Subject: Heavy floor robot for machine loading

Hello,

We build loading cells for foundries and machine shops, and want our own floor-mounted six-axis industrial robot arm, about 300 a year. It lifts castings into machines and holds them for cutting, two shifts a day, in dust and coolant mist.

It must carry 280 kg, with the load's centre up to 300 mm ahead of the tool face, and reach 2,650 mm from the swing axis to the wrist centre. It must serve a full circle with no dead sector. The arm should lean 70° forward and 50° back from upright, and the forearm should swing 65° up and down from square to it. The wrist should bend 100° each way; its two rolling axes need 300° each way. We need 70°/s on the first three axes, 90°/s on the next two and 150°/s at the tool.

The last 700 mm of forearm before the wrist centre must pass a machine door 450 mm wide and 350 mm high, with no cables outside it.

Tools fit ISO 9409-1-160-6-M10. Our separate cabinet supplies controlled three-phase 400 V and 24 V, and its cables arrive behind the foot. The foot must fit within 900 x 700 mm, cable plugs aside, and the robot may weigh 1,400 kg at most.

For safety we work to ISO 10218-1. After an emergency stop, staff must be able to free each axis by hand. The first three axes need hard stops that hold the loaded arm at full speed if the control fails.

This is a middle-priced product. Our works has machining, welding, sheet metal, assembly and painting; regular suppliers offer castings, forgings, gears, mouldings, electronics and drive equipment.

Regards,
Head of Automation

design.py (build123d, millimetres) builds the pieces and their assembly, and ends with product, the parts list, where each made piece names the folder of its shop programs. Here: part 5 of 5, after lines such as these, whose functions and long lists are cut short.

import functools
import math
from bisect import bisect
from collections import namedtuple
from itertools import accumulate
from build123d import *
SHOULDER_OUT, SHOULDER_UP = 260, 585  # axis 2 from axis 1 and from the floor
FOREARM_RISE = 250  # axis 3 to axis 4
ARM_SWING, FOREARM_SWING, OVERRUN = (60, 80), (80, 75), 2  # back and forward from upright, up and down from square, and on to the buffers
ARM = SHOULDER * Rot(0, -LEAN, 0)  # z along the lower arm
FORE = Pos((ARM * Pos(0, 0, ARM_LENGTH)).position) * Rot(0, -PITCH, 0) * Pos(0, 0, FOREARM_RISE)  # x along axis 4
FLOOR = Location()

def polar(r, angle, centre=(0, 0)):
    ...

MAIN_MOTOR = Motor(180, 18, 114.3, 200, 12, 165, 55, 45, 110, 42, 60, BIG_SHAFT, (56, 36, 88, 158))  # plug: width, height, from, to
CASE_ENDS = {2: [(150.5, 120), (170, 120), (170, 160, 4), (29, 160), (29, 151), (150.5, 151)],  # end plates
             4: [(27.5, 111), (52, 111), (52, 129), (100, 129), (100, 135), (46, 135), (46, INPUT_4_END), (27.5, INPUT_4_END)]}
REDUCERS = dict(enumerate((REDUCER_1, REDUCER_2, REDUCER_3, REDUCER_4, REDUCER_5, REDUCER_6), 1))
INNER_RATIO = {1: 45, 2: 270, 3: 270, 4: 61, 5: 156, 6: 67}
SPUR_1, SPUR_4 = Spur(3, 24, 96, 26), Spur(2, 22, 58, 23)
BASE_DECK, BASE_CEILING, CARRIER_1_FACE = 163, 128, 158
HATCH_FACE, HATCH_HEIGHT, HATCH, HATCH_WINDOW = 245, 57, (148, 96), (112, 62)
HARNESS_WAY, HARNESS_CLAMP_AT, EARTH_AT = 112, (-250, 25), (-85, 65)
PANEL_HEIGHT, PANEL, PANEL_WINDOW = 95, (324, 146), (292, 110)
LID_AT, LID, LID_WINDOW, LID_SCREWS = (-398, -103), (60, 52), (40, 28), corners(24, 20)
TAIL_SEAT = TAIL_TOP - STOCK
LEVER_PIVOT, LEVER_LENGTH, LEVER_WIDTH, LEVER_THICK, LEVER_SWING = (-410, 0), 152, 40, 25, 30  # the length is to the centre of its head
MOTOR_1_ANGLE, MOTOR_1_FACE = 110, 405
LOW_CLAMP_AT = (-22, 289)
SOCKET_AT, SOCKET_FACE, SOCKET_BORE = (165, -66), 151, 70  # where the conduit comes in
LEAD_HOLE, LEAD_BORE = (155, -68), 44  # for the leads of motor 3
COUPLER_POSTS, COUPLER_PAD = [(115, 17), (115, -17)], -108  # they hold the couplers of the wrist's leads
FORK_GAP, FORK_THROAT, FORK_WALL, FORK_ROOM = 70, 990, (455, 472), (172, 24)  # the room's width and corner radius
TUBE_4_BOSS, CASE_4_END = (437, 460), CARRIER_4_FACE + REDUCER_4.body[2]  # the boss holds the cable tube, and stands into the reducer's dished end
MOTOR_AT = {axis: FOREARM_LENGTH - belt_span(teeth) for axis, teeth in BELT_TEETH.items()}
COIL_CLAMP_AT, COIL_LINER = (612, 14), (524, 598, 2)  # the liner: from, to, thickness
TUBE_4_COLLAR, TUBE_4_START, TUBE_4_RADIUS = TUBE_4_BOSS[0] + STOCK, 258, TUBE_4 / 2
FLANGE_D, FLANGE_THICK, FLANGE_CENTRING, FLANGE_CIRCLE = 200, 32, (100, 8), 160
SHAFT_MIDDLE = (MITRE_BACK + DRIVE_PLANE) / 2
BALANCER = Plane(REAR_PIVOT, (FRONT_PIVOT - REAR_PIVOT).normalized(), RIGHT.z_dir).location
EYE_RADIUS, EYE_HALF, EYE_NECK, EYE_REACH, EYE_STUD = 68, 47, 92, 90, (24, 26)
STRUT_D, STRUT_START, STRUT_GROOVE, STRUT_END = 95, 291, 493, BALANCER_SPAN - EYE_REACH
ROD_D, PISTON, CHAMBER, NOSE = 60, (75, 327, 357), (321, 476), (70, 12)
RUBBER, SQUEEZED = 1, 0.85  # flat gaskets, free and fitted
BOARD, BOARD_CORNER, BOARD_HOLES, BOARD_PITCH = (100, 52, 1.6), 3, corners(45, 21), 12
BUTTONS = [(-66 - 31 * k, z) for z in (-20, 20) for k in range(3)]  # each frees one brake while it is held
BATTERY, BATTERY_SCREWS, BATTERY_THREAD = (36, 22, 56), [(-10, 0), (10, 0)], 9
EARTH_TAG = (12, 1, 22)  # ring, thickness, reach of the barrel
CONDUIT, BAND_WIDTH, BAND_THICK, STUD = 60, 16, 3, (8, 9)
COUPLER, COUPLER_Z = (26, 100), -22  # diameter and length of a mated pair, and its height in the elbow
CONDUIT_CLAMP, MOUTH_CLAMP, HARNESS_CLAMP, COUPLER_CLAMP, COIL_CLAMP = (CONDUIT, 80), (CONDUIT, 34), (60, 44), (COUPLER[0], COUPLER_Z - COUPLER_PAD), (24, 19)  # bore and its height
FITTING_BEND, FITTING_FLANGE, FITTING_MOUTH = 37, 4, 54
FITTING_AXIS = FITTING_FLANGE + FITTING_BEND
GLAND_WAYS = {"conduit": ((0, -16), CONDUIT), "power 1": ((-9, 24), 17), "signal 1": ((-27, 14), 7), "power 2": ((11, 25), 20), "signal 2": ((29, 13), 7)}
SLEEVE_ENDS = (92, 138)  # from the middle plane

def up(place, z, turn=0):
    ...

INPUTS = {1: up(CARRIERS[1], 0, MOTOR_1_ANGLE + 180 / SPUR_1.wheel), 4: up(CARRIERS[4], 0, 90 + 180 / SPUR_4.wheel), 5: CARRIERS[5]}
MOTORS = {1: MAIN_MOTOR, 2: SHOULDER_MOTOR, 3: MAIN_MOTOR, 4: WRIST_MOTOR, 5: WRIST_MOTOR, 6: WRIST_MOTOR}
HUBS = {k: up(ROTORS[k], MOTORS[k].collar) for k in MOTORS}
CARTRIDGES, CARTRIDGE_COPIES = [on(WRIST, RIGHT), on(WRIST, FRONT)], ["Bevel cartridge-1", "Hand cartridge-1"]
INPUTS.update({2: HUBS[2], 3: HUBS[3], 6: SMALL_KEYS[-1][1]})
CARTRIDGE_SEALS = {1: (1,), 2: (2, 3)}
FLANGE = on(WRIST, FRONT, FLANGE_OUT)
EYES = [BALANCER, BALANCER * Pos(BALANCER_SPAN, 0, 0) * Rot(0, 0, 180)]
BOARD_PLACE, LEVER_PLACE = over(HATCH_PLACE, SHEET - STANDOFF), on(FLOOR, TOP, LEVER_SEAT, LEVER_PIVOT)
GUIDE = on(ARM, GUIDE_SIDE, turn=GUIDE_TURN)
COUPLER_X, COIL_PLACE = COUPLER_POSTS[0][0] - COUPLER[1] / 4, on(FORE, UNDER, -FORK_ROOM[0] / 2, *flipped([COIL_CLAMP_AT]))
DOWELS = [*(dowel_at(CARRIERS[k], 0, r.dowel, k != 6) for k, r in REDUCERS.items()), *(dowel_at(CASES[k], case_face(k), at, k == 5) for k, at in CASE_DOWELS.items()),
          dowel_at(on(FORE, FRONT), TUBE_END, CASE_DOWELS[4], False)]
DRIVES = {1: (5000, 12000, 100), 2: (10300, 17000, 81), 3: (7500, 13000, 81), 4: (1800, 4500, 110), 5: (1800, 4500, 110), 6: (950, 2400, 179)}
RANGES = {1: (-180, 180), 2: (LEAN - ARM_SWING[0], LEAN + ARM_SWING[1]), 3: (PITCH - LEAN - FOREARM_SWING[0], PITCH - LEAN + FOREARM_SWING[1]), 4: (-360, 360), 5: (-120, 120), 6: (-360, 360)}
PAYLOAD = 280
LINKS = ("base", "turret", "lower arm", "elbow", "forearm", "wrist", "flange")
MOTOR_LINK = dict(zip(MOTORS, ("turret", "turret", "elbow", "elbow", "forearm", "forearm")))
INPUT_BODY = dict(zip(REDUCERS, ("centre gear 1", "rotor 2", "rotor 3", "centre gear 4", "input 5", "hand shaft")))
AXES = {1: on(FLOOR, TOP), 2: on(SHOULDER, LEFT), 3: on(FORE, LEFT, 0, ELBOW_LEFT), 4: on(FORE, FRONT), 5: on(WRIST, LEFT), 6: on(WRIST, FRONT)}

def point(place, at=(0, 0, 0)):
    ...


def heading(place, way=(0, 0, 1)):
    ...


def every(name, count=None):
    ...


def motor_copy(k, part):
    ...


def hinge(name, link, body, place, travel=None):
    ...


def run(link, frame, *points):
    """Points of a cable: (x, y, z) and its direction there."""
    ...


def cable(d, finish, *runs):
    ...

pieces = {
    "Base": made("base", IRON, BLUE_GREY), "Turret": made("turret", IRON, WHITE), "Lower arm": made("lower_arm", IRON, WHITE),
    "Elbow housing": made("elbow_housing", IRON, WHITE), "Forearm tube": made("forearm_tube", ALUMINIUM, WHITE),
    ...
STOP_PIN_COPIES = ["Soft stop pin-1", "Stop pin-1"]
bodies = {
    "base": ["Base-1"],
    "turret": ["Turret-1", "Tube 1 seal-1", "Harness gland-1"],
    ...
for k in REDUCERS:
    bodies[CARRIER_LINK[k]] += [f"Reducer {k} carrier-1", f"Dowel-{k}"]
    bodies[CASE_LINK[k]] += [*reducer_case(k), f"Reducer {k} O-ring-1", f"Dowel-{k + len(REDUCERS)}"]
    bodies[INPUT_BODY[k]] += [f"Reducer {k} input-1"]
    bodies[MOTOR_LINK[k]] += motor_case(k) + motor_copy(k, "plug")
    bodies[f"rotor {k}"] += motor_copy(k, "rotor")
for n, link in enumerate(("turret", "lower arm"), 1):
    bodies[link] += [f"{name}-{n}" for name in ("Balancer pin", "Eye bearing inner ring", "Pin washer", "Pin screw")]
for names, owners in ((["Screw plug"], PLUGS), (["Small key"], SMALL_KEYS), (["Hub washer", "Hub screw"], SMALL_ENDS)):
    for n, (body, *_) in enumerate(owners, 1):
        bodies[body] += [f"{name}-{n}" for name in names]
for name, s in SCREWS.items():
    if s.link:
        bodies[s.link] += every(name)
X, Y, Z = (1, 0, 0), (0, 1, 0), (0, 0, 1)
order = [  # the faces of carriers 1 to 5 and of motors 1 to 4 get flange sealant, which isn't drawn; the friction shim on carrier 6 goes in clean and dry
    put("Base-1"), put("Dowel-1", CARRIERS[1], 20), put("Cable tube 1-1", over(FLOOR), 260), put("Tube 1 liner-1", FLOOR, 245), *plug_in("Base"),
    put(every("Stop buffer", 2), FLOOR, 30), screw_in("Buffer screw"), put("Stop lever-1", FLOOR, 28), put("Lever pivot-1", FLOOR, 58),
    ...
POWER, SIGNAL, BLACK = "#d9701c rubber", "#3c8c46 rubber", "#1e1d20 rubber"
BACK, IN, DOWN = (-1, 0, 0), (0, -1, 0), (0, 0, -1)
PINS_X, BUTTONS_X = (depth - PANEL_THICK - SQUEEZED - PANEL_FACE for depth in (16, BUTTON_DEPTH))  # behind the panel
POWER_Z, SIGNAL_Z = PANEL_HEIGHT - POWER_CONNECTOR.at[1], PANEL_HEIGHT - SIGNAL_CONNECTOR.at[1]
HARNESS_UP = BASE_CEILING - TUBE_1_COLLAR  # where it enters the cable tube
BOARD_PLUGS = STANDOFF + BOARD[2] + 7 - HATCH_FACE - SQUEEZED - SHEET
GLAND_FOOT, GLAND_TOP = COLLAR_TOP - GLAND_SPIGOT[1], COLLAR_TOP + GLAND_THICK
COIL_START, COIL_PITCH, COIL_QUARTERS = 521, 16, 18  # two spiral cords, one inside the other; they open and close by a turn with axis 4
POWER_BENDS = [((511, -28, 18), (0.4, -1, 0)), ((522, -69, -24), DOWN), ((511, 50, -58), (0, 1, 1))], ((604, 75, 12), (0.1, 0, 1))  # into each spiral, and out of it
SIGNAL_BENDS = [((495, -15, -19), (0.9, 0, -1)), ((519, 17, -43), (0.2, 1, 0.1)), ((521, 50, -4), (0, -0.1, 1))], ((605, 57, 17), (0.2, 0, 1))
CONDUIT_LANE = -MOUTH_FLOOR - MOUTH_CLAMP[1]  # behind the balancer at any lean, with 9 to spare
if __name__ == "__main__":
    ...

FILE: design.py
    TOP_LANE, BRANCH = FORK_ROOM[0] / 2 - 10, MOTOR_AT[5] + 45  # over motors 5 and 6, and where their leads part

    def through_axis_1(y, z, lane, low, at):
        """From a connector through the clamp, and up the hollow of axis 1. It hangs free between clamp and gland, and twists with its neighbours."""
        clamp = (HARNESS_CLAMP_AT[0], HARNESS_CLAMP_AT[1] + lane[0], HARNESS_WAY - HARNESS_CLAMP[1] + lane[1])
        return (run("base", FLOOR, ((PINS_X, y, z), X), (clamp, X), ((at[0] - HARNESS_UP + low, at[1], low), X), ((*at, HARNESS_UP), Z))
                + run("turret", FLOOR, ((*at, GLAND_FOOT), Z)))

    def to_turret(way, y, z, lane, low, *points):
        at, _ = GLAND_WAYS[way]
        return through_axis_1(y, z, lane, low, at) + run("turret", FLOOR, ((*at, GLAND_TOP), Z), *points)

    def to_board(x, z, lane, height):
        return run("base", FLOOR, ((-270, lane, height), X), ((-170, lane, height), X), ((x, BOARD_PLUGS + 50, HATCH_HEIGHT + z), (0.3, -1, 0)), ((x, BOARD_PLUGS, HATCH_HEIGHT + z), IN))

    def button(k, dy, dz, way=X):
        return run("base", FLOOR, ((BUTTONS_X, BUTTONS[k][0] + dy, PANEL_HEIGHT - BUTTONS[k][1] + dz), way))

    def from_fitting(out, z):
        """Out of the conduit and round its elbow; out: from the middle of the bend."""
        x, y = SOCKET_AT[0] + FITTING_BEND, -SOCKET_FACE - FITTING_FLANGE
        return run("elbow", FORE, ((x, y - FITTING_BEND - out, SOCKET_AT[1] + z), BACK), ((SOCKET_AT[0] - out, y, SOCKET_AT[1] + z), Y), ((SOCKET_AT[0] - out, -112, SOCKET_AT[1] + z), Y))

    def coupler_end(n, way):
        return (COUPLER_X + way * COUPLER[1] / 2, COUPLER_POSTS[n][1], COUPLER_Z), X

    def spiral(radius):
        rise = COIL_PITCH / 2 / math.pi / radius
        return [((COIL_START + COIL_PITCH * k / 4, *polar(radius, 90 * (k + 1))), (rise, *polar(1, 90 * (k + 2)))) for k in range(COIL_QUARTERS + 1)]

    def through_axis_4(n, lane, bends, radius, z, y):
        """From its coupler along the tube, round its spiral, and through the clamp to the branch."""
        return (run("elbow", FORE, coupler_end(n, 1), ((TUBE_4_START - 8, *lane), X))
                + run("forearm", FORE, ((TUBE_4_BOSS[1], *lane), X), *bends[0], *spiral(radius), bends[1], ((*COIL_CLAMP_AT, z), IN),
                      ((COIL_CLAMP_AT[0] + 52, y, TOP_LANE), X), ((BRANCH, y, TOP_LANE), X)))

    cables = [
        cable(CONDUIT, BLACK,
              run("turret", FLOOR, *(((*GLAND_WAYS["conduit"][0], z), Z) for z in (GLAND_FOOT, GLAND_TOP)), ((-55, -32, 512), (-0.65, -0.05, 0.75))),  # free from the gland to the guide: 850 long, which leaves slack with the arm right forward
              run("turret", FLOOR, ((-200, -47, 556), (-1, -0.35, 0.05)), ((-255, -155, 570), (0.15, -1, 0.1)), ((-165, -255, 596), (1, -0.3, 0.6))),
              run("lower arm", ARM, ((-280, -250, 158), (1, 0, 0.25))), run("lower arm", GUIDE, ((0, 0, MOUTH_CLAMP[1]), Y)),
              run("lower arm", ARM, ((-90, CONDUIT_LANE - 1, 200), (1, 0, 0.6)), ((LOW_CLAMP_AT[0], CONDUIT_LANE, LOW_CLAMP_AT[1]), Z),
                  ((-5, -280, 450), (0.1, -0.05, 1)), ((0, -285, 800), Z), ((0, -300, 1038), Z),
                  ((22, -318, 1140), (0.55, -0.3, 0.8)), ((124, -358, 1204), (1, -0.1, 0.35)), ((232, -355, 1235), (1, 0.2, 0.4))),
              run("elbow", FORE, ((328, -266, -96), (0, 0.9, 0.45)), ((SOCKET_AT[0] + FITTING_MOUTH + 12, -SOCKET_FACE - FITTING_AXIS, SOCKET_AT[1]), BACK),
                  ((SOCKET_AT[0] + FITTING_BEND, -SOCKET_FACE - FITTING_AXIS, SOCKET_AT[1]), BACK))),
        # the trunks for motor 3, for motors 4 to 6, and for their encoders
        cable(17, POWER, through_axis_1(28, POWER_Z, (-14, -11), 32, (11, -23))), cable(20, POWER, through_axis_1(10, SIGNAL_Z, (-13, 12), 56, (-10, -22))),
        cable(14, SIGNAL, through_axis_1(100, SIGNAL_Z, (0, 0), 44, (0, -3))),
        # motor 1
        cable(17, POWER, to_turret("power 1", 84, POWER_Z, (15, 10), 62, ((-16, 66, MOTOR_1_FACE + MAIN_MOTOR.plug[2]), Z))),
        cable(7, SIGNAL, to_turret("signal 1", 112, SIGNAL_Z, (3, 22), 86, ((-38, 62, MOTOR_1_FACE + MAIN_MOTOR.plug[2]), Z))),
        # motor 2
        cable(20, POWER, to_turret("power 2", 56, POWER_Z, (13, -12), 34, ((80, 63, 467), (1, 0.5, 0.2)), ((150, 100, SHOULDER_UP - MAIN_MOTOR.plug[0] / 2), Z))),
        cable(7, SIGNAL, to_turret("signal 2", 122, SIGNAL_Z, (-2, -23), 14, ((80, 42, 462), (1, 0.4, 0.5)), ((142, 74, SHOULDER_UP - MAIN_MOTOR.plug[0] / 2), Z))),
        # motor 3
        *(cable(d, finish, from_fitting(out, z), run("elbow", FORE, *(((LEAD_HOLE[0] + dx, y, LEAD_HOLE[1] + dz), Y) for y in (70, SLEEVE_ENDS[1])), ((82, 212 + dx, -71 + dz), BACK),
                                                     ((-61, 140 + 2 * dx, -112 + dz), (-0.9, -0.6, -1)), ((-108, 125 + 2 * dx, MAIN_MOTOR.plug[0] / 2 - FOREARM_RISE), DOWN)))
          for d, finish, out, z, dx, dz in ((17, POWER, 17, -10, -5, 2), (6, SIGNAL, 4, -20, 8, -7))),
        # motor 4
        *(cable(d, finish, from_fitting(out, z), run("elbow", FORE, ((x, 0, -62), Y), ((x, 70, 10), Z), ((x, 70, 100), Z), ((x, 18, 153), IN)))
          for d, finish, out, z, x in ((10, POWER, -4, -8, 172), (6, SIGNAL, -8, -20, 184))),
        # motors 5 and 6: to the couplers, through axis 4, and on to each motor; the leads of motor 5 have a loop, so that it comes out with its plug on
        cable(14, POWER, from_fitting(8, 10), run("elbow", FORE, ((107, -62, -52), (-1, 0.1, 0)), ((21, -80, -48), (-1, 0.1, 0.1)), ((-21, -28, -34), (0.1, 1, 0.2)), coupler_end(0, -1))),
        cable(9, SIGNAL, from_fitting(-8, 8), run("elbow", FORE, ((116, -48, -60), BACK), ((40, -54, -74), BACK), ((6, -36, -48), (0, 0.57, 0.82)), coupler_end(1, -1))),
        cable(14, POWER, through_axis_4(0, (6, -3), POWER_BENDS, 60, 71.5, -42)), cable(9, SIGNAL, through_axis_4(1, (-8, -3), SIGNAL_BENDS, 36, 60, -28)),
        *(cable(d, finish, run("forearm", FORE, ((BRANCH, y, TOP_LANE), X), ((x, y - 26, -20), DOWN), ((x - 24, y + 18, -74), (-0.5, 1, 0)), ((MOTOR_AT[5] + 73, y + 66, -18), Z)))
          for d, finish, y, x in ((10, POWER, -46, 808), (6, SIGNAL, -30, 798))),
        *(cable(d, finish, run("forearm", FORE, ((BRANCH, y, TOP_LANE), X), ((MOTOR_AT[6] + 30, y + 20, TOP_LANE), X), ((MOTOR_AT[6] + 73, y + 20, 18), DOWN)))
          for d, finish, y in ((10, POWER, -39), (6, SIGNAL, -26))),
        # earth
        cable(5, "#9db832 rubber", run("base", FLOOR, ((PINS_X, 110, POWER_Z), X), ((-290, 85, 88), X), ((-180, 70, 104), (1, 0, 0.2)), ((EARTH_AT[0] - EARTH_TAG[2], EARTH_AT[1], BASE_CEILING - 3.6), X))),
        # each brake's pair: to its button, on to the board, and from there to the orange leads
        *(cable(3, BLACK, run("base", FLOOR, ((PINS_X, 70 + 4 * k, SIGNAL_Z + 8), X), ((-372 + 4 * k, 20, 152), IN), ((-372 + 4 * k, BUTTONS[k][0] + 40, 130 - BUTTONS[k][1]), (0, -1, -0.4))), button(k, 4, 4, BACK))
          for k in range(6)),
        *(cable(3, BLACK, button(k, -4, 0), to_board(BOARD_PITCH * (k - 2.5), -18, -96 + 5 * k, 44)) for k in range(6)),
        *(cable(3, BLACK, run("base", FLOOR, ((PINS_X, (8, -40)[k > 2] + 4 * k, (POWER_Z, SIGNAL_Z)[k > 2]), X)), to_board(BOARD_PITCH * (k - 2.5), 18, -62 + 5 * k, 82)) for k in range(6)),
        # the release supply: to the board, and from there from button to button
        cable(5, BLACK, run("base", FLOOR, ((PINS_X, 76, SIGNAL_Z - 8), X), ((-345, 10, 104), (0.5, -1, 0))), to_board(-43, -8, -90, 62)),
        cable(5, BLACK, button(3, 3, -4), to_board(-43, 8, -82, 70)),
        *(cable(3, "red rubber", button(a, 0, -5), run("base", FLOOR, ((BUTTONS_X + 18, (BUTTONS[a][0] + BUTTONS[b][0]) / 2, PANEL_HEIGHT - 5 - (BUTTONS[a][1] + BUTTONS[b][1]) / 2),
                                                                       (0, BUTTONS[b][0] - BUTTONS[a][0], BUTTONS[a][1] - BUTTONS[b][1]))), button(b, 0, -5, BACK))
          for a, b in ((3, 4), (4, 5), (3, 0), (0, 1), (1, 2))),
        # the battery, and its feed to the green leads
        *(cable(2, finish, run("base", FLOOR, ((LID_AT[0] + 12, LID_AT[1] + dy, TAIL_SEAT + SQUEEZED - BATTERY[2]), DOWN), ((-350, dy - 85, 112), (1, 0.6, -0.3))), to_board(43, dy / 4 - 8, dy - 36, 56))
          for finish, dy in (("red rubber", -5), (BLACK, 5))),
        cable(3, BLACK, run("base", FLOOR, ((PINS_X, 86, SIGNAL_Z - 8), X), ((-335, 30, 106), (0.5, -1, 0))), to_board(43, 8, -24, 96)),
    ]

    product = {
        "name": "Six-axis floor robot, 280 kg",
        "yearly": 300,
        "pieces": pieces,
        "bodies": bodies,
        "joins": [[a, b, "press"] for a, b in [
            ("Cable tube 1-1", "Base-1"), ("Cable tube 4-1", "Wrist fork-1"), ("Tube 1 seal-1", "Turret-1"), ("Tube 4 seal-1", "Elbow housing-1"),
            ("Input 5 seal-1", "Gear cap-1"), ("Lead grommet-1", "Elbow housing-1"), ("Support bearing inner ring-1", "Bevel cartridge-1"),
            *((f"Tube {k} liner-1", f"Cable tube {k}-1") for k in (1, 4)),
            *((f"{name}-{n}", f"Balancer eye-{n}") for name in ("Cap O-ring", "Eye bearing outer ring") for n in (1, 2)),
            *((f"Cap O-ring-{n}", f"Balancer cap-{n}") for n in (1, 2)),  # the ring lies stretched in its groove
            *(pair for n, pin in enumerate(STOP_PIN_COPIES, 1) for pair in ((pin, "Lower arm-1"), (f"Stop sleeve-{n}", pin))),
            *((f"Cartridge seal-{k}", CARTRIDGE_COPIES[n - 1]) for n, seals in CARTRIDGE_SEALS.items() for k in seals),
            *((f"Shaft bearing {ring} ring-{n + 1}", holders[n // 2]) for ring, holders in (("outer", CARTRIDGE_COPIES), ("inner", every("Bevel shaft", 2))) for n in range(4)),
            *zip(every("Dowel", len(DOWELS)), ("Base-1", "Turret-1", "Lower arm-1", "Elbow housing-1", "Tilt housing-1", "Reducer 6 carrier-1",  # shanks are r6 in H7
                                               "Turret-1", "Lower arm-1", "Elbow housing-1", "Forearm tube-1", "Wrist fork-1", "Tilt housing-1", "Wrist fork-1")),
            *((standoff, "Hatch plate-1") for standoff in every("Standoff", 4)),  # they clinch the sheet
            *((motor_copy(k, "plug")[0], motor_copy(k, "stator")[0]) for k in MOTORS)]]  # a motor's plug is also latched
        + [["Conduit band-1", "Conduit elbow-1", "clamp"], ["Conduit elbow-1", "Elbow housing-1", "snap"], ["Support circlip-1", "Wrist fork-1", "snap"],
           ["Coupler clamp-1", "Power coupler-1", "clamp"], ["Coupler clamp-2", "Signal coupler-1", "clamp"], ["Coil liner-1", "Wrist fork-1", "glue"]],
        "joints": [
            *(hinge(f"axis {k}", LINKS[k - 1], LINKS[k], AXES[k], RANGES[k]) for k in AXES),
            *(hinge(f"rotor {k}", MOTOR_LINK[k], f"rotor {k}", HUBS[k]) for k in MOTORS),
            hinge("centre gear 1", "turret", "centre gear 1", INPUTS[1]), hinge("centre gear 4", "elbow", "centre gear 4", INPUTS[4]), hinge("input 5", "forearm", "input 5", INPUTS[5]),
            hinge("cross shaft", "wrist", "cross shaft", up(CARTRIDGES[0], SHAFT_MIDDLE)), hinge("hand shaft", "wrist", "hand shaft", up(AXES[6], SHAFT_MIDDLE)),
            hinge("balancer pivot", "turret", "balancer rod", BALANCER),
            {"name": "balancer stroke", "type": "slide", "on": "balancer rod", "moves": "balancer cylinder", "at": point(BALANCER, (CHAMBER[0], 0, 0)), "axis": heading(BALANCER, X),
             "range": [PISTON[2] - CHAMBER[1], PISTON[1] - CHAMBER[0]]},
            hinge("stop lever", "base", "stop lever", LEVER_PLACE, (-LEVER_SWING, LEVER_SWING))],
        "loops": [{"between": ["balancer cylinder", "lower arm"], "at": point(EYES[1]), "axis": heading(BALANCER)}],
        "stops": [{"joint": "stop lever", "at": way * LEVER_SWING, "between": ["Stop lever-1", f"Stop buffer-{n}"]} for n, way in ((1, -1), (2, 1))]
        + [{"joint": f"axis {k}", "at": end + way * OVERRUN, "between": [f"Stop sleeve-{k - 1}", lugs]} for k, lugs in ((2, "Turret-1"), (3, "Elbow housing-1")) for end, way in zip(RANGES[k], (-1, 1))],
        "followers": [{"joint": "stop lever", "between": ["Stop lever-1", "Turret-1"], "pushed": True}],
        # the nitrogen pushes, and the bellows only follow the stroke
        "springs": [{"copy": "Gas spring bellows-1", "from": ["balancer rod", point(BALANCER, (EYE_REACH, 0, 0))], "to": ["balancer cylinder", point(BALANCER, (STRUT_START, 0, 0))]}],
        "couples": [
            *({"follows": INPUT_BODY[k], "drive": f"axis {k}", "ratio": INNER_RATIO[k] * (1 if k == 5 else -1),
               "between": [f"Reducer {k} input-1", f"Reducer {k} {'case' if k in CASE_ENDS else 'carrier'}-1"], "unit": True}
              for k in REDUCERS),
            {"follows": "rotor 1", "drive": "centre gear 1", "ratio": SPUR_1.wheel / SPUR_1.pinion, "between": ["Pinion 1-1", "Reducer 1 input-1"]},
            {"follows": "rotor 4", "drive": "centre gear 4", "ratio": -SPUR_4.wheel / SPUR_4.pinion, "between": ["Pinion 4-1", "Reducer 4 input-1"]},
            {"follows": "rotor 5", "drive": "input 5", "between": ["Motor pulley-1", "Wrist pulley-1"], "belt": "Belt 5-1"},
            {"follows": "cross shaft", "drive": "hand shaft", "ratio": -1, "between": ["Mitre gear-1", "Mitre gear-2"]},
            {"follows": "rotor 6", "drive": "cross shaft", "between": ["Motor pulley-2", "Wrist pulley-2"], "belt": "Belt 6-1"}],  # rotor 6 also turns with axis 5
        "drives": [{"joint": f"axis {k}", "by": motor_copy(k, "stator") + motor_copy(k, "rotor"), "rated": rated, "peak": peak, "speed": speed, "brake": True,
                    **({"with": "axis 5"} if k == 6 else {})} for k, (rated, peak, speed) in DRIVES.items()],
        "tools": [{"on": "Tool flange-1", "at": point(FLANGE), "payload_kg": PAYLOAD}],
        "cables": cables,
        "order": order,
        "show": [
            {"move": {"axis 1": -50, "axis 2": 50, "axis 3": -5, "axis 5": 53}, "seconds": 1.2},
            {"move": {"axis 2": 15, "axis 3": 10, "axis 5": 73}, "seconds": 0.8},
            {"move": {"axis 1": 60, "axis 4": 90, "axis 6": 200}, "seconds": 1.6},
            {"move": {"axis 2": 75, "axis 3": -30, "axis 4": 0, "axis 5": 53, "axis 6": 360}, "seconds": 1.2},
            {"move": {f"axis {k}": 0 for k in AXES}, "seconds": 2}],
        "spec": {"grams": 1220000, "volts": 400, "mates": [["Tool flange-1", f"PCD {FLANGE_CIRCLE}"]]},
        "stands": False,
        "mounted": ["Base-1"],
    }
